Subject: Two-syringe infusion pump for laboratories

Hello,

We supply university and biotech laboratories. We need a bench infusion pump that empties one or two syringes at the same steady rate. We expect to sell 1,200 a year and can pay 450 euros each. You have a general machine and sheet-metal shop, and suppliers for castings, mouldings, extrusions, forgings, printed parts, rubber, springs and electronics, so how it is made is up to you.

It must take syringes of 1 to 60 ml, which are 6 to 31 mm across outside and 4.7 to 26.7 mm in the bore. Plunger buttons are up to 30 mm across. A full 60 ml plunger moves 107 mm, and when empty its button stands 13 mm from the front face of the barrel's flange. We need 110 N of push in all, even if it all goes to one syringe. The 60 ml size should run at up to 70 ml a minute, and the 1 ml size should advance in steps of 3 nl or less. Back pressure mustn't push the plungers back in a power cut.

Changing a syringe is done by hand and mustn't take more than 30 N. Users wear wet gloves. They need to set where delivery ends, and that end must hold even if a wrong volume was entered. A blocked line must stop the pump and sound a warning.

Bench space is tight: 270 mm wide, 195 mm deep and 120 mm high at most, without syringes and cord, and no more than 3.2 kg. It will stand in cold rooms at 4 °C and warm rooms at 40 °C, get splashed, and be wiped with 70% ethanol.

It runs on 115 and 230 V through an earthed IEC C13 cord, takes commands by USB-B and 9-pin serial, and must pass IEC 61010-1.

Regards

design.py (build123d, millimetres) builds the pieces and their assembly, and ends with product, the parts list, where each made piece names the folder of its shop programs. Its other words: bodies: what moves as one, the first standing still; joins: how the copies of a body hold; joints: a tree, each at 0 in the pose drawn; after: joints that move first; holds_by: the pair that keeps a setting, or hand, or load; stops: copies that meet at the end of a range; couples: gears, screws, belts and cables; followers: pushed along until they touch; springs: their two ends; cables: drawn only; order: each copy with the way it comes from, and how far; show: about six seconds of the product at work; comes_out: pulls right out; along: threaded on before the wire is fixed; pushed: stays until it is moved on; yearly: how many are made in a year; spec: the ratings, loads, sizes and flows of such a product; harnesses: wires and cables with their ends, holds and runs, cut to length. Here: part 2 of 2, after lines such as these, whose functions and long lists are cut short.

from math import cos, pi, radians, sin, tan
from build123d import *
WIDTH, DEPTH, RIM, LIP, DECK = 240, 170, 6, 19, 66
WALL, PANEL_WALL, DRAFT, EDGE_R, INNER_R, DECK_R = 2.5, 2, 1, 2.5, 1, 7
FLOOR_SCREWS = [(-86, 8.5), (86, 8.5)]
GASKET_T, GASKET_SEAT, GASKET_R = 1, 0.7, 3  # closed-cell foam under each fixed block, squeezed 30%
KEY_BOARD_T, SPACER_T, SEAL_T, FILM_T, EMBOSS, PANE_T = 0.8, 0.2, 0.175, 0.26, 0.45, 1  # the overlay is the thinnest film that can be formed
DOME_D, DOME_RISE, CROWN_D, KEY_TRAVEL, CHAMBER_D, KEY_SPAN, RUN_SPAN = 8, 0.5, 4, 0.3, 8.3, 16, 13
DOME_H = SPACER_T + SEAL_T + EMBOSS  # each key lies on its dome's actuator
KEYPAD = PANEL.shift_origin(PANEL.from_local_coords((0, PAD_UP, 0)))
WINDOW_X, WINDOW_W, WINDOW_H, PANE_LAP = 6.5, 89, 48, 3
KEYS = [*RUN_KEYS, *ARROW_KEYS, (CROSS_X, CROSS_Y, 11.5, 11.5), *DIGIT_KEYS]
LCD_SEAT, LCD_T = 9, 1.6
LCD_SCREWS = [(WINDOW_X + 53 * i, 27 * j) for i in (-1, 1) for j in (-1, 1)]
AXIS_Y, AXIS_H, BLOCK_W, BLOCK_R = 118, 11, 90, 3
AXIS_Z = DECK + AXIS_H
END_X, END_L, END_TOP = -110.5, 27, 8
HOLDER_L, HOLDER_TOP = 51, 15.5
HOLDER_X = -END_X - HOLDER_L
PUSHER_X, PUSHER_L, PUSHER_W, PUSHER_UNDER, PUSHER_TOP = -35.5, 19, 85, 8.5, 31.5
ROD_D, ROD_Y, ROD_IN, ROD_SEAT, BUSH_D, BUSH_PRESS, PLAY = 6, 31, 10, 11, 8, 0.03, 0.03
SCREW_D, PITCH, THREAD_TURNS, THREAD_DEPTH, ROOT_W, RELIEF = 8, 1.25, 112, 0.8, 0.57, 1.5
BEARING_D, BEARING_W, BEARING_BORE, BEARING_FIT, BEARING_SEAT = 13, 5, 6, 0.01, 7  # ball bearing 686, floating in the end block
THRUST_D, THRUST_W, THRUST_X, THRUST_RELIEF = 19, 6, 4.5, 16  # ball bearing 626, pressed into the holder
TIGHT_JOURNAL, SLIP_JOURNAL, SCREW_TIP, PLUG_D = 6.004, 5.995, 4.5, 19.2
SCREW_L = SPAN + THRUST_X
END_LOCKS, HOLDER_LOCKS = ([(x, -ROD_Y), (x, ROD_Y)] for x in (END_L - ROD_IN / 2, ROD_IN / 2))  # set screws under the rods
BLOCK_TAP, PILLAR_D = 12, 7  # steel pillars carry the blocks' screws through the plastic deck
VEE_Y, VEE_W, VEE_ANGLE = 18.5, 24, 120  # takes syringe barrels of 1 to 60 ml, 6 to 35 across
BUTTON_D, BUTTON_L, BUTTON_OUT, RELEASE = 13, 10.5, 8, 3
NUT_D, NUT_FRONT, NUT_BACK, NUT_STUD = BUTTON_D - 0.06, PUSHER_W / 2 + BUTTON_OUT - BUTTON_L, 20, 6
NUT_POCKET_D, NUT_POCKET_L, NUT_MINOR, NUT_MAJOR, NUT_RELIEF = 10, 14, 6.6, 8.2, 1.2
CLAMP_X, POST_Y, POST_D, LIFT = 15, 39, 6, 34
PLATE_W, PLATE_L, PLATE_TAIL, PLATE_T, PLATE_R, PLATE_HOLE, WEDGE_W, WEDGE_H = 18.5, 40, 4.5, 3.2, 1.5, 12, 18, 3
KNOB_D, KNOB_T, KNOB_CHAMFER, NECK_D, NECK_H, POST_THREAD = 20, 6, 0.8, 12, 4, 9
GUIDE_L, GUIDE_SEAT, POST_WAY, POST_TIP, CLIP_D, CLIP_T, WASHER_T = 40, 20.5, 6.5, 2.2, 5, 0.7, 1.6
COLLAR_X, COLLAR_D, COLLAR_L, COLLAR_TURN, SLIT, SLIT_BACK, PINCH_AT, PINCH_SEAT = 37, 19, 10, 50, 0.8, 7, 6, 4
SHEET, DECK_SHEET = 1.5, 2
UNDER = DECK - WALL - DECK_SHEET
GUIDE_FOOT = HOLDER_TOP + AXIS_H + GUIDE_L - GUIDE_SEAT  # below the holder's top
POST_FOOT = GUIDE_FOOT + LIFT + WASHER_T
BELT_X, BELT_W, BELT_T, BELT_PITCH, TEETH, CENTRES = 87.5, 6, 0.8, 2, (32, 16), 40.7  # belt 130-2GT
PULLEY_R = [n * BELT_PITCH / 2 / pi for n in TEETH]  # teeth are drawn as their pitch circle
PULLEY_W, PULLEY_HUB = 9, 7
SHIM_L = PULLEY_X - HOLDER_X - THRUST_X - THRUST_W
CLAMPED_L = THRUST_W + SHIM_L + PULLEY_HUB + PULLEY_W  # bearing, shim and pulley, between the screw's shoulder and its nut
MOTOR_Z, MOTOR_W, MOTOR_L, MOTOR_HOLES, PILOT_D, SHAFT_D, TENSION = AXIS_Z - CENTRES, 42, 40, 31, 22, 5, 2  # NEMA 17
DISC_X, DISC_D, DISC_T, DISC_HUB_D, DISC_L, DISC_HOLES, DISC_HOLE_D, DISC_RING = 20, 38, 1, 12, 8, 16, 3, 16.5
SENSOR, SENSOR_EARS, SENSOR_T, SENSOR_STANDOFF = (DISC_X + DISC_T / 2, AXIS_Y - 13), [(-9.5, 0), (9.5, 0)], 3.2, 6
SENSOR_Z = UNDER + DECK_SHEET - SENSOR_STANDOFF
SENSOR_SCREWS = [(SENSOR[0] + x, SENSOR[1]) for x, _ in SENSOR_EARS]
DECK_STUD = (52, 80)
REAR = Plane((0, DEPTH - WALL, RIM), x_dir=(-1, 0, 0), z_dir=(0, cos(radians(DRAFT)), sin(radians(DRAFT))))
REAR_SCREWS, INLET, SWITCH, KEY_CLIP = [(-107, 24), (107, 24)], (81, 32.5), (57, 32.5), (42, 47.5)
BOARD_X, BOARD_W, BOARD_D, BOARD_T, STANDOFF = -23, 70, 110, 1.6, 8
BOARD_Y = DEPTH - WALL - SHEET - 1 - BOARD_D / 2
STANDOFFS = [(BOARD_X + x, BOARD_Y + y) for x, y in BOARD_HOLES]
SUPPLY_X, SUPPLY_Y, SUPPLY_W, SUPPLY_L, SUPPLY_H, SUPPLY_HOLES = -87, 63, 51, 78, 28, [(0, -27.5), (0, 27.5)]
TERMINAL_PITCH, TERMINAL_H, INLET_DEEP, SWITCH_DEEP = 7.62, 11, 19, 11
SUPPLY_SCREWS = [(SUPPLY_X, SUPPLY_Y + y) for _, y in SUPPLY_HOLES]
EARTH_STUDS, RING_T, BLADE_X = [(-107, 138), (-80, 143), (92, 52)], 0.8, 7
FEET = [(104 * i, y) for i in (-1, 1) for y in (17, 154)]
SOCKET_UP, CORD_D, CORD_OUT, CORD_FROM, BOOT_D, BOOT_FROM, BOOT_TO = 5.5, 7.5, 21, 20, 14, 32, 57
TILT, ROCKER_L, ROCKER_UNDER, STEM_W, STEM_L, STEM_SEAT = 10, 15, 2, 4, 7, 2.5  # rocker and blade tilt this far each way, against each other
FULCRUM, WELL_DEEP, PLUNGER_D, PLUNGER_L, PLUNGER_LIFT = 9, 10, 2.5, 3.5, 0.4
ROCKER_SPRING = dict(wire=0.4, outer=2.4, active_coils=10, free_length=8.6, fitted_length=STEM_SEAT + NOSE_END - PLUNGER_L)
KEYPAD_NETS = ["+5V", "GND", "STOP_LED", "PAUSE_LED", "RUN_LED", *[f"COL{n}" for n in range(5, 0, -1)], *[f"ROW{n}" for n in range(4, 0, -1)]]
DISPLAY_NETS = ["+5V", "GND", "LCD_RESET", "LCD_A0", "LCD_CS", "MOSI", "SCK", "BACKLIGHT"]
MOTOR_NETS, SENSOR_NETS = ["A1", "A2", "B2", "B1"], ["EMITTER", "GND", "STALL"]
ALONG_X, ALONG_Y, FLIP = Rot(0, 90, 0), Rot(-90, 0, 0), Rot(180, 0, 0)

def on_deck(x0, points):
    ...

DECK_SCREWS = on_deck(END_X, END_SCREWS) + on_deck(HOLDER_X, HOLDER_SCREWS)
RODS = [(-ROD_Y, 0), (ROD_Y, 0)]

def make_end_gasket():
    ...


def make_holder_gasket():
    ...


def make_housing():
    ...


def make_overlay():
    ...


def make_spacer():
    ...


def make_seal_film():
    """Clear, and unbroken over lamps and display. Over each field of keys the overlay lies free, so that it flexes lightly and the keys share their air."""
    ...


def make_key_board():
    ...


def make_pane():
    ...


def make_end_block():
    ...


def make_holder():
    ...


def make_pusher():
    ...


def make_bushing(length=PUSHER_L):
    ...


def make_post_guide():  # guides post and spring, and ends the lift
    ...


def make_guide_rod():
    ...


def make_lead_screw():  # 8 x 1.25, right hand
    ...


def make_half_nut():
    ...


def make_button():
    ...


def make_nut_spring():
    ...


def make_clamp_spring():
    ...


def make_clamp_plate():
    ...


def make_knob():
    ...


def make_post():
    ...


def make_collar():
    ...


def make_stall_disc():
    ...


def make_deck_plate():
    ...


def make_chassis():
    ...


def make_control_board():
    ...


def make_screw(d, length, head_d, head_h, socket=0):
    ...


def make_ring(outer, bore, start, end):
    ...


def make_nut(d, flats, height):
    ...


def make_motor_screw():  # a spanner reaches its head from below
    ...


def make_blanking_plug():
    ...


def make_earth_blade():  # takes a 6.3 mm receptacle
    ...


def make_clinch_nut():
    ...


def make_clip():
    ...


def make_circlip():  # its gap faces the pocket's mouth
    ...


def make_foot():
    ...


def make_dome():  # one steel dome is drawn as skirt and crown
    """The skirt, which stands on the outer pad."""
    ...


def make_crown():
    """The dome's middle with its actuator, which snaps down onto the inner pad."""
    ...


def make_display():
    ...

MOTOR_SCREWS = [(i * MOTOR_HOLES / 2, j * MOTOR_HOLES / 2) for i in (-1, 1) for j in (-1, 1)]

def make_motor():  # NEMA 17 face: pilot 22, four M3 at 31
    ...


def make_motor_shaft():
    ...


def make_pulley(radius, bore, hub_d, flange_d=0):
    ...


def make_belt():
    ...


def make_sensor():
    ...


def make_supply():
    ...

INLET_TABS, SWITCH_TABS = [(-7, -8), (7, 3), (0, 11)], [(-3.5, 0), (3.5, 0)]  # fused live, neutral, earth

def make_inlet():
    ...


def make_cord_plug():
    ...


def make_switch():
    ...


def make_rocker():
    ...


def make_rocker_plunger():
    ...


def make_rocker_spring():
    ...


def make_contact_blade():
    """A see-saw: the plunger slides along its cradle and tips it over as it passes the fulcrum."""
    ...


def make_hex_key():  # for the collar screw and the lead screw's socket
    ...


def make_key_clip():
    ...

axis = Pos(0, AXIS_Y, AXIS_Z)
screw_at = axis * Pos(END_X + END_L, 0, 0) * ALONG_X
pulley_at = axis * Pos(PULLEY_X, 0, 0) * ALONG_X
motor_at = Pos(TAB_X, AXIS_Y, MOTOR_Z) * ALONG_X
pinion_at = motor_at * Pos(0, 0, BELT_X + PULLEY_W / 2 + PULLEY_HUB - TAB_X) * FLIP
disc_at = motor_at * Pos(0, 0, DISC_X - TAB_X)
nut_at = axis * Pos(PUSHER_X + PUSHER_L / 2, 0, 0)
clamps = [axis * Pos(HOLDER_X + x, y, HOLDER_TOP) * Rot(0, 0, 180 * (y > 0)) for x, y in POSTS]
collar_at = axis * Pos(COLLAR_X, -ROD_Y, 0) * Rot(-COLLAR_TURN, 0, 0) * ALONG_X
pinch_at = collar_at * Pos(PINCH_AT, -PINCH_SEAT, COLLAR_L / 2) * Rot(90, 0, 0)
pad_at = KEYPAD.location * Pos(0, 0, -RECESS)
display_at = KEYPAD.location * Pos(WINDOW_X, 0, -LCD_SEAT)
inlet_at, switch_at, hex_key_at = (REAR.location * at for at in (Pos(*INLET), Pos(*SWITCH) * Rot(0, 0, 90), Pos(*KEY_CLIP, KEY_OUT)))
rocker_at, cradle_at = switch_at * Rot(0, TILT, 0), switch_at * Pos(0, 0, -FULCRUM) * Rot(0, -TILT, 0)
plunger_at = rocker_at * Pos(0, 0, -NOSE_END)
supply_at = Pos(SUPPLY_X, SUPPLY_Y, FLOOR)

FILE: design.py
studs = [*[Pos(x, y, RIM) for x, y in EARTH_STUDS], Pos(*DECK_STUD, UNDER + DECK_SHEET) * FLIP]
stud_sheets = [SHEET, SHEET, SHEET, DECK_SHEET]
blade_at = studs[2] * Pos(0, 0, SHEET)

if __name__ == "__main__":
    rod, bushing, plate, knob, post, clamp_spring = make_guide_rod(), make_bushing(), make_clamp_plate(), make_knob(), make_post(), make_clamp_spring()
    dome, crown, foot, nut, clip, clinch_nut = make_dome(), make_crown(), make_foot(), make_nut(4, 7, 5), make_clip(), make_clinch_nut()
    guide, washer, pillar = make_post_guide(), make_ring(12, 6.4, 0, WASHER_T), make_ring(PILLAR_D, 4.3, 0, WALL)
    standoff, stud, set_screw = make_ring(4.2, 3, 0, STANDOFF), make_ring(4, 0, 0, 10), make_ring(3, 0, -4, 0)
    m4, m3, case, motor_screw = make_screw(4, 12, 8, 3.1), make_screw(3, 5, 5.6, 2.4), make_screw(3, 8, 5.6, 2.4), make_motor_screw()
    floor_screw, display_screw = make_screw(2.9, 9.5, 5.5, 2.4), make_screw(2.2, 6.5, 4.2, 1.8)
    bearing_at, thrust_at = screw_at * Pos(0, 0, -PITCH - BEARING_W), screw_at * Pos(0, 0, SCREW_L)
    hubs = [(pulley_at, BEARING_BORE, PULLEY_HUB / 2), (pinion_at, SHAFT_D, PULLEY_HUB / 2), (disc_at, SHAFT_D, (DISC_T + DISC_L) / 2)]
    locks = on_deck(HOLDER_X, HOLDER_LOCKS) + on_deck(END_X, END_LOCKS)
    assembly = Compound(children=[
        Location() * make_housing(),  # Housing-1
        Location() * make_chassis(),  # Chassis-1
        Location() * make_deck_plate(),  # Deck plate-1
        axis * Pos(END_X, 0, 0) * make_end_block(),  # End block-1
        axis * Pos(HOLDER_X, 0, 0) * make_holder(),  # Holder-1
        axis * Pos(PUSHER_X, 0, 0) * make_pusher(),  # Pusher-1
        *[screw_at * Pos(0, y, -ROD_IN) * rod for y, _ in RODS],  # Guide rod
        *[axis * Pos(PUSHER_X, y, 0) * ALONG_X * bushing for y, _ in RODS],  # Bushing
        screw_at * make_lead_screw(),  # Lead screw-1
        bearing_at * make_ring(8.2, BEARING_BORE, 0, BEARING_W),  # Bearing inner ring-1
        bearing_at * make_ring(BEARING_D, 8.3, 0, BEARING_W),  # Bearing outer ring-1
        thrust_at * make_ring(10.2, BEARING_BORE, 0, THRUST_W),  # Thrust bearing inner ring-1
        thrust_at * make_ring(THRUST_D, 10.3, 0, THRUST_W),  # Thrust bearing outer ring-1
        thrust_at * Pos(0, 0, THRUST_W) * make_circlip(),  # Retaining ring-1
        thrust_at * Pos(0, 0, THRUST_W) * make_ring(10, 6.1, 0, SHIM_L),  # Shim-1
        thrust_at * Pos(0, 0, CLAMPED_L) * make_nut(6, 10, 3.2),  # Lock nut-1
        axis * Pos(HOLDER_X + HOLDER_L, 0, 0) * ALONG_X * make_blanking_plug(),  # Blanking plug-1
        Pos(END_X, AXIS_Y, DECK - GASKET_SEAT) * make_end_gasket(),  # End gasket-1
        Pos(HOLDER_X, AXIS_Y, DECK - GASKET_SEAT) * make_holder_gasket(),  # Holder gasket-1
        *[Pos(x, y, DECK - WALL) * pillar for x, y in DECK_SCREWS],  # Pillar
        nut_at * make_half_nut(),  # Half nut-1
        nut_at * Pos(0, -NUT_FRONT, 0) * Rot(90, 0, 0) * make_button(),  # Release button-1
        nut_at * Pos(0, NUT_BACK - NUT_POCKET_L, 0) * ALONG_Y * make_nut_spring(),  # Nut spring-1
        *[at * plate for at in clamps],  # Clamp plate
        *[at * Pos(0, 0, PLATE_T) * knob for at in clamps],  # Knob
        *[at * post for at in clamps],  # Clamp post
        *[at * Pos(0, 0, -GUIDE_FOOT) * guide for at in clamps],  # Post guide
        *[at * Pos(0, 0, WASHER_T - POST_FOOT) * clamp_spring for at in clamps],  # Clamp spring
        *[at * Pos(0, 0, -POST_FOOT) * washer for at in clamps],  # Washer
        *[at * Pos(0, 0, -POST_FOOT - CLIP_T) * clip for at in clamps],  # E-clip
        collar_at * make_collar(),  # Stop collar-1
        pinch_at * make_screw(3, 10, 5.5, 3, 2.5),  # Collar screw-1
        motor_at * make_motor(),  # Motor-1
        motor_at * make_motor_shaft(),  # Motor shaft-1
        *[motor_at * Pos(x, y, DECK_SHEET) * motor_screw for x, y in MOTOR_SCREWS],  # Motor screw
        pulley_at * make_pulley(PULLEY_R[0], BEARING_BORE, 16),  # Screw pulley-1
        pinion_at * make_pulley(PULLEY_R[1], SHAFT_D, 13, 14),  # Motor pulley-1
        axis * Pos(BELT_X, 0, 0) * ALONG_X * make_belt(),  # Belt-1
        disc_at * make_stall_disc(),  # Stall disc-1
        *[at * Pos(d / 2 + 3.5, 0, z) * ALONG_X * set_screw for at, d, z in hubs],  # Set screw
        *[Pos(x, y, AXIS_Z - (ROD_D - PLAY) / 2 - 4) * FLIP * set_screw for x, y in locks],  # Set screw
        Pos(*SENSOR, SENSOR_Z) * FLIP * make_sensor(),  # Fork sensor-1
        *[Pos(x, y, UNDER + DECK_SHEET) * FLIP * make_ring(4.2, 3, 0, SENSOR_STANDOFF) for x, y in SENSOR_SCREWS],  # Sensor standoff
        *[Pos(x, y, SENSOR_Z - SENSOR_T) * FLIP * case for x, y in SENSOR_SCREWS],  # Sensor screw
        *[Pos(x, y, RIM) * FLIP * m3 for x, y in SUPPLY_SCREWS],  # Short screw
        *[Pos(x, y, RIM + STANDOFF + BOARD_T) * m3 for x, y in STANDOFFS],  # Short screw
        *[Pos(x, y, UNDER) * FLIP * m4 for x, y in DECK_SCREWS],  # Block screw
        pad_at * make_key_board(),  # Key board-1
        *[pad_at * Pos(x, y, KEY_BOARD_T) * dome for x, y, _, _ in KEYS],  # Snap dome
        *[pad_at * Pos(x, y, KEY_BOARD_T) * crown for x, y, _, _ in KEYS],  # Dome crown
        pad_at * Pos(0, 0, KEY_BOARD_T) * make_spacer(),  # Spacer-1
        pad_at * Pos(WINDOW_X, 0, 0) * make_pane(),  # Pane-1
        pad_at * Pos(0, 0, KEY_BOARD_T + SPACER_T) * make_seal_film(),  # Seal film-1
        pad_at * Pos(0, 0, KEY_BOARD_T + SPACER_T + SEAL_T) * make_overlay(),  # Overlay-1
        display_at * make_display(),  # Display-1
        *[KEYPAD.location * Pos(x, y, -LCD_SEAT - LCD_T) * FLIP * display_screw for x, y in LCD_SCREWS],  # Display screw
        Pos(BOARD_X, BOARD_Y, RIM + STANDOFF) * make_control_board(),  # Control board-1
        *[Pos(x, y, RIM) * standoff for x, y in STANDOFFS],  # Standoff
        supply_at * make_supply(),  # Power supply-1
        inlet_at * make_inlet(),  # Mains inlet-1
        inlet_at * make_cord_plug(),  # Cord plug-1
        switch_at * make_switch(),  # Mains switch-1
        rocker_at * make_rocker(),  # Rocker-1
        plunger_at * make_rocker_plunger(),  # Rocker plunger-1
        plunger_at * Pos(0, 0, PLUNGER_L) * make_rocker_spring(),  # Rocker spring-1
        cradle_at * make_contact_blade(),  # Contact blade-1
        hex_key_at * make_key_clip(),  # Key clip-1
        hex_key_at * make_hex_key(),  # Hex key-1
        *[at * stud for at in studs],  # Earth stud
        blade_at * make_earth_blade(),  # Earth blade-1
        *[at * Pos(0, 0, t + RING_T) * nut for at, t in zip(studs, stud_sheets)],  # Earth nut
        *[REAR.location * Pos(x, y, -SHEET) * FLIP * clinch_nut for x, y in REAR_SCREWS],  # Clinch nut
        *[REAR.location * Pos(x, y, WALL) * case for x, y in REAR_SCREWS],  # Case screw
        *[Pos(x, y, RIM) * FLIP * floor_screw for x, y in FLOOR_SCREWS],  # Floor screw
        *[Pos(x, y, RIM) * foot for x, y in FEET],  # Foot
    ])


def point(at, *local):
    return [round(v, 2) for v in (at * Pos(*local)).position]


def way(at, *local):
    return [round(v, 4) for v in (at * Pos(*local)).position - at.position]


def copies(name, first, last):
    return [f"{name}-{n}" for n in range(first, last + 1)]


def made(folder, material, finish, **more):
    return {"folder": folder, "material": material, "finish": finish, **more}


def bought(name, finish, material, grams, **more):
    return {"bought": name, "finish": finish, "material": material, "grams": grams, **more}


def thread(male, d, pitch, start, end):
    return {"male": male, "d": d, "pitch": pitch, "from": start, "to": end}


def put(names, side=None, travel=30, **more):
    step = {"put": [names] if isinstance(names, str) else names, **more}
    return {**step, "from": side, "travel": travel} if side else step


def hub_thread(bore, hub_d):
    return [thread(False, 3, 0.5, [hub_d / 2, 0, PULLEY_HUB / 2], [bore / 2, 0, PULLEY_HUB / 2])]


def wire_end(on, by, at, out, **more):
    return {"on": on, "by": by, "at": at, "out": out, **more}


def terminal(n):
    """The supply's screw terminals: live, neutral, earth, minus, plus."""
    return wire_end("Power supply-1", "ferrule", point(supply_at, (n - 3) * TERMINAL_PITCH, SUPPLY_L / 2, TERMINAL_H), BACK)


def tab(on, at, place, depth):
    return wire_end(on, "spade 4.8", point(at, *place, -depth), IN)


def ring(n, out):
    return wire_end(f"Earth stud-{n}", "ring M4", point(studs[n - 1], 0, 0, stud_sheets[n - 1]), out, row=way(studs[n - 1], 0, 0, 1))


def earth_lead(name, a, b, run):
    return {"name": name, "after": "Rocker-1", "ends": {"a": a, "b": b}, "runs": [["a", *run, "b"]], "wires": [["PE", "a.1", "b.1", "0.75 mm2 green-yellow", 0.3]]}


def board_lead(name, ref, far, run, nets, size, amps, pins=None, **more):
    """From a socket of the control board, pin for pin."""
    colours = ["red", "black", "yellow", "blue", "green", "white", "orange", "grey"] * 2
    return {"name": name, "after": "Rocker-1", "ends": {"board": {"board": "Control board-1", "ref": ref}, "far": far}, "runs": [run], **more,
            "wires": [[net, f"board.{n + 1}", f"far.{pins[n] if pins else n + 1}", f"{size} {colours[n]}", amps] for n, net in enumerate(nets)]}


def act(name, joint, grip, at, by, curve, source="worked"):
    return {"act": name, "joint": joint, "from": curve[0][0], "to": curve[-1][0], "grip": grip, "at": at, "hold": "Housing-1", "by": by, "curve": curve, "source": source}


LEFT, RIGHT, FRONT, BACK, BELOW, ABOVE = [-1, 0, 0], [1, 0, 0], [0, -1, 0], [0, 1, 0], [0, 0, -1], [0, 0, 1]
FACE, BEHIND_FACE, OUT, IN = way(pad_at, 0, 0, 1), way(pad_at, 0, 0, -1), way(inlet_at, 0, 0, 1), way(inlet_at, 0, 0, -1)
ALU, STAINLESS, SATIN, MOTOR = "aluminium 6061-T6", "stainless steel 303", "anodised aluminium", "stepper motor NEMA 17 0.9 deg 24 V 1 A 0.36 Nm, double shaft"
ROCKER = f"rocker switch 250 V 6 A, 4 N, with spring 2.8 N/mm, free length {ROCKER_SPRING['free_length']}"
DOME, USUAL = "snap dome switch 8 mm 3 N with actuator", "usual value, not measured"
THRUST, TORQUE = 129, 110  # N at the plungers; N mm of the motor at 0.35 A, less 15 of detent torque
BACK_STROKE, MOTOR_A_MM = END_X + END_L - PUSHER_X, -360 / PITCH * TEETH[0] / TEETH[1]
COLLAR_GAP, COLLAR_ROOM = COLLAR_X - PUSHER_X - PUSHER_L, HOLDER_X - COLLAR_X - COLLAR_L
CLAMPS = [("front clamp", 1, clamps[0]), ("rear clamp", 2, clamps[1])]
KEY_NAMES = ["stop", "pause", "start", "up", "left", "right", "down", "enter", *"123456789", "point", "0", "clear"]
BUTTONS = [(f"key {name}", n + 1, point(pad_at, x, y, KEY_BOARD_T + DOME_H)) for n, (name, (x, y, _, _)) in enumerate(zip(KEY_NAMES, KEYS))]
THREADLOCKED = [("Lock nut-1", "Lead screw-1"), ("Release button-1", "Half nut-1"), *[(f"Knob-{n}", f"Clamp post-{n}") for n in (1, 2)],
                *zip(copies("Set screw", 1, 7), ("Screw pulley-1", "Motor pulley-1", "Stall disc-1", "Holder-1", "Holder-1", "End block-1", "End block-1")),
                *[(c, "Motor-1") for c in copies("Motor screw", 1, 4)]]  # a wicking grade on the motor's, once the belt is set
FUSED, NEUTRAL, EARTH = (tab("Mains inlet-1", inlet_at, place, INLET_DEEP) for place in INLET_TABS)
LIVE, SWITCHED = (tab("Mains switch-1", switch_at, place, SWITCH_DEEP) for place in SWITCH_TABS)

product = {
    "name": "Two-syringe laboratory infusion pump",
    "yearly": 1200,
    "pieces": {
        "Housing": made("housing", "PC-ABS V0", "#d6d6ce plastic"),
        "Chassis": made("chassis", "galvanised steel DX51D", "zinc steel"),
        "Deck plate": made("deck_plate", "galvanised steel DX51D", "zinc steel"),
        "End block": made("end_block", ALU, SATIN),
        "Holder": made("holder", ALU, SATIN),
        "Pusher": made("pusher", ALU, SATIN),
        "Guide rod": made("guide_rod", STAINLESS, "polished stainless steel"),
        "Bushing": made("bushing", "bronze CuSn12", "bronze"),
        "Post guide": made("post_guide", "bronze CuSn12", "bronze"),
        "Lead screw": made("lead_screw", STAINLESS, "stainless steel", threads=[thread(True, 6, 1, [0, 0, SCREW_L + CLAMPED_L - 1.5], [0, 0, SCREW_L + CLAMPED_L + SCREW_TIP])]),
        "End gasket": made("end_gasket", "foam", "black rubber"),
        "Holder gasket": made("holder_gasket", "foam", "black rubber"),
        "Half nut": made("half_nut", "brass C360", "brass", threads=[thread(True, 4, 0.7, [0, -NUT_FRONT - NUT_RELIEF, 0], [0, -NUT_FRONT - NUT_STUD, 0])]),
        "Release button": made("button", STAINLESS, "stainless steel", threads=[thread(False, 4, 0.7, [0, 0, 0], [0, 0, 7])]),
        "Nut spring": made("nut_spring", "stainless steel 304", "stainless steel"),
        "Clamp plate": made("clamp_plate", ALU, SATIN),
        "Knob": made("knob", ALU, SATIN, threads=[thread(False, 4, 0.7, [0, 0, 0], [0, 0, 7])]),
        "Clamp post": made("post", STAINLESS, "stainless steel", threads=[thread(True, 4, 0.7, [0, 0, 2], [0, 0, POST_THREAD])]),
        "Clamp spring": made("clamp_spring", "stainless steel 304", "stainless steel"),
        "Stop collar": made("collar", STAINLESS, "stainless steel"),
        "Stall disc": made("stall_disc", ALU, "aluminium"),
        "Key board": made("key_board", "FR4", "green plastic"),
        "Spacer": made("spacer", "PET", "white plastic", flexible=True),
        "Pane": made("pane", "PC", "clear"),
        "Seal film": made("seal_film", "PET", "clear", flexible=True),
        "Overlay": made("overlay", "PC", "#c9cbc0 plastic", flexible=True),
        "Control board": made("control_board", "FR4", "green plastic"),
        "Bearing inner ring": {"bought": "BEARING 686"},
        "Bearing outer ring": {"bought": "BEARING 686"},
        "Thrust bearing inner ring": {"bought": "BEARING 626"},
        "Thrust bearing outer ring": {"bought": "BEARING 626"},
        "Retaining ring": bought("retaining ring for bores DIN 472 19 x 1", "blackened steel", "spring steel", 0.8, flexible=True),
        "Shim": bought("spacer ring 6.1 x 10 x 6", "steel", "steel", 2),
        "Lock nut": {"bought": "ISO4035 M6"},
        "Blanking plug": bought("push-in blanking plug 19 mm", "grey plastic", "LDPE", 1),
        "Pillar": bought("spacer sleeve 4.3 x 7 x 2.5", "stainless steel", "stainless steel", 0.5),
        "Washer": {"bought": "ISO7089 M6"},
        "E-clip": {"bought": "DIN6799 5"},
        "Collar screw": {"bought": "ISO4762 M3x10"},
        "Motor screw": {"bought": "ISO4017 M3x6"},
        "Set screw": {"bought": "ISO4026 M3x4"},
        "Short screw": {"bought": "ISO7045 M3x5"},
        "Case screw": {"bought": "ISO7045 M3x8"},
        "Sensor screw": {"bought": "ISO7045 M3x8"},
        "Sensor standoff": {"bought": "STANDOFF M3x6"},
        "Block screw": {"bought": "ISO7045 M4x12"},
        "Display screw": {"bought": "TAPPING 2.2x6.5"},
        "Floor screw": {"bought": "TAPPING 2.9x9.5"},
        "Standoff": {"bought": "STANDOFF M3x8"},
        "Earth stud": {"bought": "STUD M4x10"},
        "Earth nut": {"bought": "ISO10511 M4"},
        "Earth blade": bought("angled blade terminal 6.3 x 0.8 for M4", "zinc steel", "brass", 1),
        "Clinch nut": {"bought": "CLINCH M3"},
        "Foot": {"bought": "FOOT 16x6"},
        "Motor": bought(MOTOR, "black paint", "steel", 290, threads=[thread(False, 3, 0.5, [x, y, 0], [x, y, -5]) for x, y in MOTOR_SCREWS]),
        "Motor shaft": bought(MOTOR, "steel", "steel", 12),
        "Screw pulley": bought("timing pulley 2GT 32 teeth, bore 6, without flanges", "aluminium", "aluminium", 10, threads=hub_thread(BEARING_BORE, 16)),
        "Motor pulley": bought("timing pulley 2GT 16 teeth, bore 5", "aluminium", "aluminium", 4, threads=hub_thread(SHAFT_D, 13)),
        "Belt": bought("toothed belt 130-2GT-6", "black rubber", "rubber", 2),
        "Fork sensor": bought("slotted optical sensor 5 V with leads", "black plastic", "PC", 3),
        "Snap dome": bought(DOME, "stainless steel", "stainless steel", 0.03),
        "Dome crown": bought(DOME, "stainless steel", "stainless steel", 0.01),
        "Display": bought("graphic LCD 240 x 128 with LED backlight 5 V 0.4 W", "#1f4a42 plastic", "glass", 65),
        "Power supply": bought("enclosed power supply 100-240 V to 24 V 25 W", "aluminium", "aluminium", 200,
                               threads=[thread(False, 3, 0.5, [x, y, 0], [x, y, 5]) for x, y in SUPPLY_HOLES]),
        "Mains inlet": bought("mains inlet IEC C14 250 V with fuse 2 A", "black plastic", "PA6", 15),
        "Cord plug": bought("angled IEC C13 plug of an earthed mains cord", "#8f8d94 plastic", "PVC", 35),
        "Mains switch": bought(ROCKER, "black plastic", "PA6", 4),
        "Rocker": bought(ROCKER, "black plastic", "PA6", 1),
        "Rocker plunger": bought(ROCKER, "white plastic", "PA6", 0.03),
        "Rocker spring": bought(ROCKER, "stainless steel", "stainless steel", 0.07),
        "Contact blade": bought(ROCKER, "silver", "brass", 0.4),
        "Key clip": bought("self-adhesive nylon clip", "black plastic", "PA6", 1),
        "Hex key": bought("hex key 2.5 mm ISO 2936", "blackened steel", "steel", 3),
    },
    "bodies": {
        "frame": ["Housing-1"],
        "rotor": ["Motor shaft-1", "Motor pulley-1", "Stall disc-1", "Set screw-2", "Set screw-3"],
        "screw": ["Lead screw-1", "Screw pulley-1", "Set screw-1", "Bearing inner ring-1", "Thrust bearing inner ring-1", "Shim-1", "Lock nut-1"],
        "pusher": ["Pusher-1", "Nut spring-1", *copies("Bushing", 1, 2)],
        "nut": ["Half nut-1", "Release button-1"],
        "collar": ["Stop collar-1"],
        "collar screw": ["Collar screw-1"],
        **{name: [f"{piece}-{n}" for piece in ("Clamp plate", "Knob", "Clamp post", "Washer", "E-clip")] for name, n, _ in CLAMPS},
        "rocker": ["Rocker-1", "Rocker spring-1"],
        "rocker plunger": ["Rocker plunger-1"],
        "contact blade": ["Contact blade-1"],
        "hex key": ["Hex key-1"],
        **{name: [f"Dome crown-{n}"] for name, n, _ in BUTTONS},
    },
    "joins": [
        *[[c, "Pusher-1", "press"] for c in copies("Bushing", 1, 2)],
        *[[c, "Holder-1", "press"] for c in [*copies("Post guide", 1, 2), "Thrust bearing outer ring-1", "Blanking plug-1"]],
        ["Retaining ring-1", "Holder-1", "snap"],
        ["Bearing inner ring-1", "Lead screw-1", "press"],
        *[[c, "Chassis-1", "press"] for c in copies("Standoff", 1, 4) + copies("Earth stud", 1, 3) + copies("Clinch nut", 1, 2)],
        *[[c, "Deck plate-1", "press"] for c in ["Earth stud-4", *copies("Sensor standoff", 1, 2)]],
        *[[a, b, "glue"] for a, b in THREADLOCKED],  # screwed together with threadlocker
        *[[c, "Chassis-1", "glue"] for c in [*copies("Foot", 1, 4), "Key clip-1"]],
        *[[c, "Chassis-1", "snap"] for c in ("Mains inlet-1", "Mains switch-1")],
        ["Cord plug-1", "Mains inlet-1", "press"],  # it pulls out by hand against its sprung contacts
        *[[a, b, "glue"] for a, b in (("Key board-1", "Housing-1"), ("Pane-1", "Housing-1"), ("Spacer-1", "Key board-1"),
                                      ("Seal film-1", "Spacer-1"), ("Seal film-1", "Pane-1"), ("Overlay-1", "Seal film-1"))],
    ],
    "joints": [
        {"name": "motor", "type": "hinge", "on": "frame", "moves": "rotor", "at": point(motor_at, 0, 0, 0), "axis": RIGHT},
        {"name": "screw", "type": "hinge", "on": "frame", "moves": "screw", "at": point(screw_at, 0, 0, 0), "axis": RIGHT},
        {"name": "pusher", "type": "slide", "on": "frame", "moves": "pusher", "at": point(nut_at, 0, 0, 0), "axis": RIGHT,
         "range": [BACK_STROKE, COLLAR_GAP + COLLAR_ROOM], "after": {"collar": COLLAR_ROOM}},  # wherever the collar is set, it ends the stroke
        {"name": "release", "type": "slide", "on": "pusher", "moves": "nut", "at": point(nut_at, 0, 0, 0), "axis": BACK, "range": [0, RELEASE]},
        {"name": "collar screw", "type": "screw", "on": "collar", "moves": "collar screw", "at": point(pinch_at, 0, 0, 0), "axis": way(pinch_at, 0, 0, 1),
         "pitch": 0.5, "range": [0, 20 * 360], "comes_out": True},
        {"name": "collar", "type": "slide", "on": "frame", "moves": "collar", "at": point(collar_at, 0, 0, 0), "axis": RIGHT,
         "range": [BACK_STROKE - COLLAR_GAP, COLLAR_ROOM], "after": {"collar screw": 360, "motor": BACK_STROKE * MOTOR_A_MM}, "holds_by": ["Stop collar-1", "Guide rod-1"]},
        *[{"name": name, "type": "turn-slide", "on": "frame", "moves": name, "at": point(at, 0, 0, 0), "axis": ABOVE,
           "range": [0, LIFT], "after": {f"{name}.slide": 2 * WEDGE_H}} for name, _, at in CLAMPS],
        {"name": "switch", "type": "hinge", "on": "frame", "moves": "rocker", "at": point(switch_at, 0, 0, 0), "axis": way(switch_at, 0, -1, 0),
         "range": [0, 2 * TILT], "holds_by": ["Rocker plunger-1", "Contact blade-1"]},
        {"name": "contact blade", "type": "hinge", "on": "frame", "moves": "contact blade", "at": point(cradle_at, 0, 0, 0), "axis": way(cradle_at, 0, 1, 0), "range": [0, 2 * TILT]},
        {"name": "rocker plunger", "type": "slide", "on": "rocker", "moves": "rocker plunger", "at": point(plunger_at, 0, 0, 0), "axis": way(plunger_at, 0, 0, 1),
         "range": [0, PLUNGER_LIFT]},
        {"name": "hex key", "type": "slide", "on": "frame", "moves": "hex key", "at": point(hex_key_at, 0, 0, 0), "axis": RIGHT, "range": [0, 25], "comes_out": True,
         "holds_by": ["Key clip-1", "Hex key-1"]},
        *[{"name": name, "type": "slide", "on": "frame", "moves": name, "at": at, "axis": BEHIND_FACE, "range": [0, KEY_TRAVEL],
           "holds_by": [f"Dome crown-{n}", f"Snap dome-{n}"]} for name, n, at in BUTTONS],  # a dome springs back and keeps no setting
    ],
    "stops": [
        {"joint": "pusher", "at": BACK_STROKE, "between": ["Pusher-1", "End block-1"]},
        {"joint": "pusher", "at": COLLAR_GAP + COLLAR_ROOM, "between": ["Pusher-1", "Stop collar-1"]},
        {"joint": "release", "at": RELEASE, "between": ["Half nut-1", "Pusher-1"]},
        {"joint": "release", "at": 0, "between": ["Half nut-1", "Bushing-1"]},
        {"joint": "collar", "at": COLLAR_ROOM, "between": ["Stop collar-1", "Holder-1"]},
        {"joint": "collar", "at": BACK_STROKE - COLLAR_GAP, "between": ["Stop collar-1", "Pusher-1"]},
        *[{"joint": joint, "at": at, "between": [c, "Mains switch-1"]} for joint, c in (("switch", "Rocker-1"), ("contact blade", "Contact blade-1")) for at in (0, 2 * TILT)],
        *[{"joint": name, "at": KEY_TRAVEL, "between": [f"Dome crown-{n}", "Key board-1"]} for name, n, _ in BUTTONS],
        *[{"joint": f"{name}.slide", "at": 0, "between": [f"Clamp plate-{n}", "Holder-1"]} for name, n, _ in CLAMPS],
        *[{"joint": f"{name}.slide", "at": LIFT, "between": [f"Washer-{n}", f"Post guide-{n}"]} for name, n, _ in CLAMPS],
    ],
    "couples": [
        {"follows": "screw", "drive": "motor", "between": ["Screw pulley-1", "Motor pulley-1"], "belt": "Belt-1", "ratio": TEETH[1] / TEETH[0]},
        # with the release button held the nut is out of mesh and the pusher slides by hand
        {"follows": "pusher", "drive": "screw", "ratio": -PITCH / 360, "between": ["Half nut-1", "Lead screw-1"]},
    ],
    "followers": [
        {"joint": "contact blade", "between": ["Contact blade-1", "Rocker-1"], "pushed": True},  # the plunger tips it ahead of the stem
        {"joint": "rocker plunger", "between": ["Rocker plunger-1", "Contact blade-1"], "toward": -1},
    ],
    "springs": [
        {"copy": "Rocker spring-1", "from": ["rocker plunger", point(plunger_at, 0, 0, PLUNGER_L)], "to": ["rocker", point(rocker_at, 0, 0, STEM_SEAT)]},
        {"copy": "Nut spring-1", "from": ["nut", point(nut_at, 0, NUT_BACK - NUT_POCKET_L, 0)], "to": ["pusher", point(nut_at, 0, NUT_BACK + RELEASE, 0)]},
        *[{"copy": f"Clamp spring-{n}", "from": [name, point(at, 0, 0, WASHER_T - POST_FOOT)], "to": ["frame", point(at, 0, 0, UNDER - AXIS_Z - HOLDER_TOP)]}
          for name, n, at in CLAMPS],
    ],
    "order": [
        put("Chassis-1"),
        put(copies("Standoff", 1, 4) + copies("Earth stud", 1, 3), BELOW), put(copies("Clinch nut", 1, 2), IN), put(copies("Foot", 1, 4), BELOW),
        put("Power supply-1", ABOVE, 60), put(copies("Short screw", 1, 2), BELOW),
        put("Control board-1", path=[[0, 0, 0.5], [0, -15, 0], [0, 0, 60]]), put(copies("Short screw", 3, 6), ABOVE),
        put("Mains inlet-1", OUT, 40), put(["Mains switch-1", "Rocker-1", "Rocker plunger-1", "Rocker spring-1", "Contact blade-1"], OUT),
        put("Earth blade-1", ABOVE), put(copies("Earth nut", 1, 3), ABOVE, 12),

        {"group": "top", "steps": [
            put("Housing-1"), put("Display-1", path=[[0, 10, -10], [0, 0, -70]]), put(copies("Display screw", 1, 4), BEHIND_FACE, 10),
            {"group": "drive", "steps": [
                put("Holder-1"), put(["Thrust bearing inner ring-1", "Thrust bearing outer ring-1"], RIGHT, 50), put("Retaining ring-1", RIGHT, 50),
                put(copies("Post guide", 1, 2), BELOW),
                put(copies("Guide rod", 1, 2), LEFT), put(copies("Set screw", 4, 5), BELOW, 10), put("Stop collar-1", LEFT, 150), put("Collar screw-1", way(pinch_at, 0, 0, 1)),
                {"group": "slide", "steps": [
                    put("Pusher-1"), put("Nut spring-1", FRONT, 70), put("Half nut-1", FRONT, 70), put("Release button-1", FRONT), put(copies("Bushing", 1, 2), RIGHT)]},
                put("@slide", LEFT, 85), put("Shim-1", RIGHT, 50), put("Screw pulley-1", BELOW),
                {"group": "spindle", "steps": [put("Lead screw-1"), put(["Bearing inner ring-1", "Bearing outer ring-1"], LEFT, 10)]},
                put("@spindle", LEFT, 200, aside={c: [0, RELEASE, 0] for c in ("Half nut-1", "Release button-1")}),
                put("Lock nut-1", RIGHT), put("Set screw-1", BELOW, 10), put("Blanking plug-1", RIGHT),
                put("End block-1", LEFT), put(copies("Set screw", 6, 7), BELOW, 10)]},  # locked on a flat plate, once the pusher runs free from end to end
            put(["End gasket-1", "Holder gasket-1"], ABOVE), put("@drive", ABOVE, 60), put(copies("Pillar", 1, len(DECK_SCREWS)), BELOW, 70),
            {"group": "motor", "steps": [
                put("Deck plate-1"), put(["Earth stud-4", *copies("Sensor standoff", 1, 2)], ABOVE), put("Earth nut-4", BELOW),
                put(["Motor-1", "Motor shaft-1"], LEFT), put(copies("Motor screw", 1, 2), RIGHT), put("Motor pulley-1", RIGHT), put("Set screw-2", BELOW),
                put("Stall disc-1", LEFT), put("Set screw-3", BELOW), put("Fork sensor-1", path=[[0, -15, 0], [0, 0, -50]]), put(copies("Sensor screw", 1, 2), BELOW)]},
            put("@motor", BELOW, 60), put(copies("Block screw", 1, len(DECK_SCREWS)), BELOW),
            # the belt is slipped over the screw's tip; a spring balance draws the motor down its slots with 20 N while its screws are tightened
            put("Belt-1", in_place="wound"), put(copies("Motor screw", 3, 4), RIGHT, 10),
            *[step for name, n, _ in CLAMPS for step in (
                {"group": name, "steps": [put(f"Clamp post-{n}"), put(f"E-clip-{n}", RIGHT if n == 2 else LEFT, 10), put(f"Washer-{n}", ABOVE, 90), put(f"Clamp spring-{n}", ABOVE, 90)]},
                put(f"@{name}", BELOW, 100), put(f"Clamp plate-{n}", ABOVE), put(f"Knob-{n}", ABOVE))],
            put("Key board-1", FACE), put("Pane-1", FACE), put("Spacer-1", FACE), *[put([f"Snap dome-{n}", f"Dome crown-{n}"], FACE) for _, n, _ in BUTTONS],
            put("Seal film-1", FACE), put("Overlay-1", FACE)]},
        put("@top", ABOVE, 80),
        put(copies("Floor screw", 1, 2), BELOW), put(copies("Case screw", 1, 2), OUT),
        put("Key clip-1", OUT), put("Hex key-1", RIGHT), put("Cord plug-1", OUT),
    ],
    "harnesses": [  # those between top and chassis let the top lie open in front of it
        {"name": "Mains", "after": "Rocker-1",  # sleeved together close to the terminals, so that a wire that comes off stays there
         "ends": {"fuse": FUSED, "neutral": NEUTRAL, "switch in": LIVE, "switch out": SWITCHED, "L": terminal(1), "N": terminal(2)},
         "holds": {"at switch": {"at": [-60, 132, 38.5], "along": [-0.6, -0.8, 0]}, "at fuse": {"at": [-68, 122, 38.5], "along": [-0.6, -0.8, 0]},
                   "at supply": {"at": [-98, 121, 22], "along": [-0.1, -0.9, -0.4]}},
         "runs": [["switch in", 14, "at switch"], ["switch out", 13, "at switch"], {"via": ["at switch", 13, "at fuse"], "cover": "shrink"}, ["at fuse", 19, "fuse"],
                  {"via": ["at fuse", 37, "at supply"], "cover": "sleeve"}, ["neutral", 30, "at supply"], ["at supply", 16, "L"], ["at supply", 16, "N"]],
         "wires": [["L", "fuse.1", "switch in.1", "0.75 mm2 brown", 0.3], ["L_SWITCHED", "switch out.1", "L.1", "0.75 mm2 brown", 0.3],
                   ["N", "neutral.1", "N.1", "0.75 mm2 blue", 0.3]]},
        earth_lead("Earth", EARTH, ring(1, FRONT), [85, [-92, 122, 52], [-108, 124, 36], [-109, 118, 16]]),
        earth_lead("Supply earth", ring(2, FRONT), terminal(3), [30]),
        {**earth_lead("Deck earth", ring(4, LEFT), wire_end("Earth blade-1", "spade 6.3", point(blade_at, BLADE_X, 0, 4), ABOVE),
                      [210, [26, 78, 52], [30, 72, 42], [60, 62, 42], [84, 46, 40], [106, 52, 44], [108, 76, 40], [96, 74, 46], [97, 56, 40]]), "after": "Earth stud-4"},
        board_lead("Supply", "J1", {**terminal(4), "pins": {"1": terminal(5)["at"], "2": terminal(4)["at"]}},
                   {"via": ["board", 55, [-58, 114, 40], [-68, 118, 26], "far"], "cover": "sleeve"}, ["+24V", "GND"], "AWG20", 1),
        board_lead("Motor", "J2", wire_end("Motor-1", "JST PH 6", point(motor_at, 0, -MOTOR_W / 2 - 7, 5 - MOTOR_L), FRONT, row=ABOVE),
                   {"via": ["board", 230, [8, 82, 36], [20, 66, 24], [24, 38, 13], [50, 26, 12], [76, 34, 12], [72, 54, 12], [50, 58, 18], [41, 68, 32], "far"], "cover": "twisted"}, MOTOR_NETS, "AWG26", 0.35, pins=(1, 4, 6, 3)),
        board_lead("Stall sensor", "J3", wire_end("Fork sensor-1", "lead", [SENSOR[0] - 3.8, SENSOR[1] - 3, SENSOR_Z - 2], FRONT, row=RIGHT, pitch=1.2),
                   ["board", 230, [-25, 122, 38], [-20, 146, 44], [0, 150, 48], [2, 128, 52], [-16, 112, 54], [-38, 112, 55], [-40, 92, 57], [-24, 86, 59], "tape", 38, "far"], SENSOR_NETS, "AWG28", 0.02,
                   holds={"tape": {"by": "tape", "on": "Deck plate-1", "at": [-8, 86, UNDER - 1], "along": RIGHT}}),
        board_lead("Display", "J4", wire_end("Display-1", "JST PH 8", point(display_at, 0, 15, -LCD_T - 6), BEHIND_FACE, row=RIGHT),
                   ["board", 200, [-24, 60, 40], [-38, 52, 34], [-42, 36, 16], [-20, 26, 12], [4, 32, 13], [-8, 48, 24], [-8, 66, 34], [4, 70, 30], "far"], DISPLAY_NETS, "AWG28", 0.08),
        board_lead("Keypad", "J5", {"board": "Key board-1", "ref": "J1"},
                   {"via": ["board", 230, [-48, 84, 38], [-34, 98, 42], [-16, 94, 44], [-18, 78, 44], [-44, 70, 46], [-68, 80, 48], [-86, 88, 46], [-100, 78, 43], [-93, 64, 44], "far"], "cover": "sleeve"}, KEYPAD_NETS, "AWG28", 0.02),
        {"name": "Mains cord",
         "ends": {"plug": wire_end("Mains inlet-1", "C13", point(inlet_at, CORD_FROM, SOCKET_UP, CORD_OUT), LEFT, drawn="Cord plug-1"),
                  "wall": {"by": "open", "at": [-250, 180, CORD_D / 2], "out": RIGHT}},  # it goes on for 1.8 m to a wall plug
         "holds": {"strain relief": {"by": "Cord plug-1", "at": point(inlet_at, BOOT_TO - 2, SOCKET_UP, CORD_OUT), "along": LEFT}},
         "runs": [["plug", 35, "strain relief", 125, "wall"]], "cables": [{"kind": "3x0.75 mains cord grey", "d": CORD_D, "from": "plug", "to": "wall", "amps": 0.3}]},
    ],
    "spec": {
        "size": [WIDTH, DEPTH, 110], "grams": 2700, "volts": 230, "watts": 25, "range_c": [4, 40],  # without the cord; watts are the supply's rating
        "mates": [], "wetted": [], "meets": ["water", "ethanol"],  # barrels have no standard outside size, and liquid stays in the syringes
        "work": [{"drive": "motor", "by": "motor", "out": "pusher", "travel": PITCH * TEETH[1] / TEETH[0], "newtons": THRUST, "rated": TORQUE}],  # for one turn
        "loads": [{"joint": "pusher", "newtons": THRUST}],
        "acts": [
            act("switch on", "switch", "Rocker-1", point(rocker_at, 6, 0, 4.3), ["Rocker spring-1", ["Rocker plunger-1", "Contact blade-1"]], [[2 * TILT, 4], [TILT + 3, 3.1], [TILT - 3, -0.2], [0, -0.9]]),
            act("take the hex key", "hex key", "Hex key-1", point(hex_key_at, -35, -8, 0), [["Key clip-1", "Hex key-1"], "the bought clip's grip"], [[0, 3], [2, 2], [25, 1]], USUAL),
            act("loosen the collar", "collar screw", "Collar screw-1", point(pinch_at, 0, 0, 2), [["Collar screw-1", "Stop collar-1"]], [[0, 900], [45, 300], [90, 20], [360, 10]],
                USUAL),  # the hand turns it through the hex key
            act("slide the collar", "collar", "Stop collar-1", point(collar_at, 0, 0, COLLAR_L / 2), [["Stop collar-1", "Guide rod-1"]], [[0, 0.1], [COLLAR_ROOM, 0.1]]),
            act("press the release button", "release", "Release button-1", point(nut_at, 0, -NUT_FRONT - BUTTON_L, 0), ["Nut spring-1"], [[0, 21], [RELEASE, 26]]),
            act("slide the pusher back, button held", "pusher", "Pusher-1", point(nut_at, 0, 0, 20), [["Bushing-1", "Guide rod-1"], ["Bushing-2", "Guide rod-2"], "oil"],
                [[0, 1.5], [-2, 1], [BACK_STROKE, 1]], USUAL),
            act("lift a clamp", "front clamp.slide", "Knob-1", point(clamps[0], 0, 0, PLATE_T + NECK_H + KNOB_T / 2), ["Clamp spring-1"], [[0, 7], [LIFT, 15.8]]),
            act("swing it aside", "front clamp.turn", "Knob-1", point(clamps[0], 0, 0, PLATE_T + NECK_H + KNOB_T / 2), [["Washer-1", "Clamp spring-1"]], [[0, 5], [90, 5]]),
            {"act": "lay a syringe in its groove", "mate": "syringe", "from": 30, "to": 0, "hold": "Holder-1", "at": [HOLDER_X + CLAMP_X, AXIS_Y - VEE_Y, AXIS_Z + HOLDER_TOP],
             "by": ["its weight"], "curve": [[30, -0.2], [0, -0.2]], "source": "worked"},
            act("key press", "key start", "Dome crown-3", BUTTONS[2][2], ["the bought dome's snap", "the overlay's film"], [[0, 0], [0.15, 4], [0.27, 3], [KEY_TRAVEL, 4]],
                USUAL),  # the finger presses it through the overlay
        ],
    },
    "show": [
        {"light": True, "seconds": 0.3},
        {"move": {"front clamp.slide": LIFT, "rear clamp.slide": LIFT}, "seconds": 0.8},
        {"move": {"front clamp.slide": 0, "rear clamp.slide": 0}, "seconds": 0.8},
        {"move": {"key start": KEY_TRAVEL}, "seconds": 0.2},
        {"move": {"key start": 0}, "seconds": 0.2},
        {"move": {"motor": 50 * MOTOR_A_MM}, "seconds": 4, "steady": True},
    ],
}
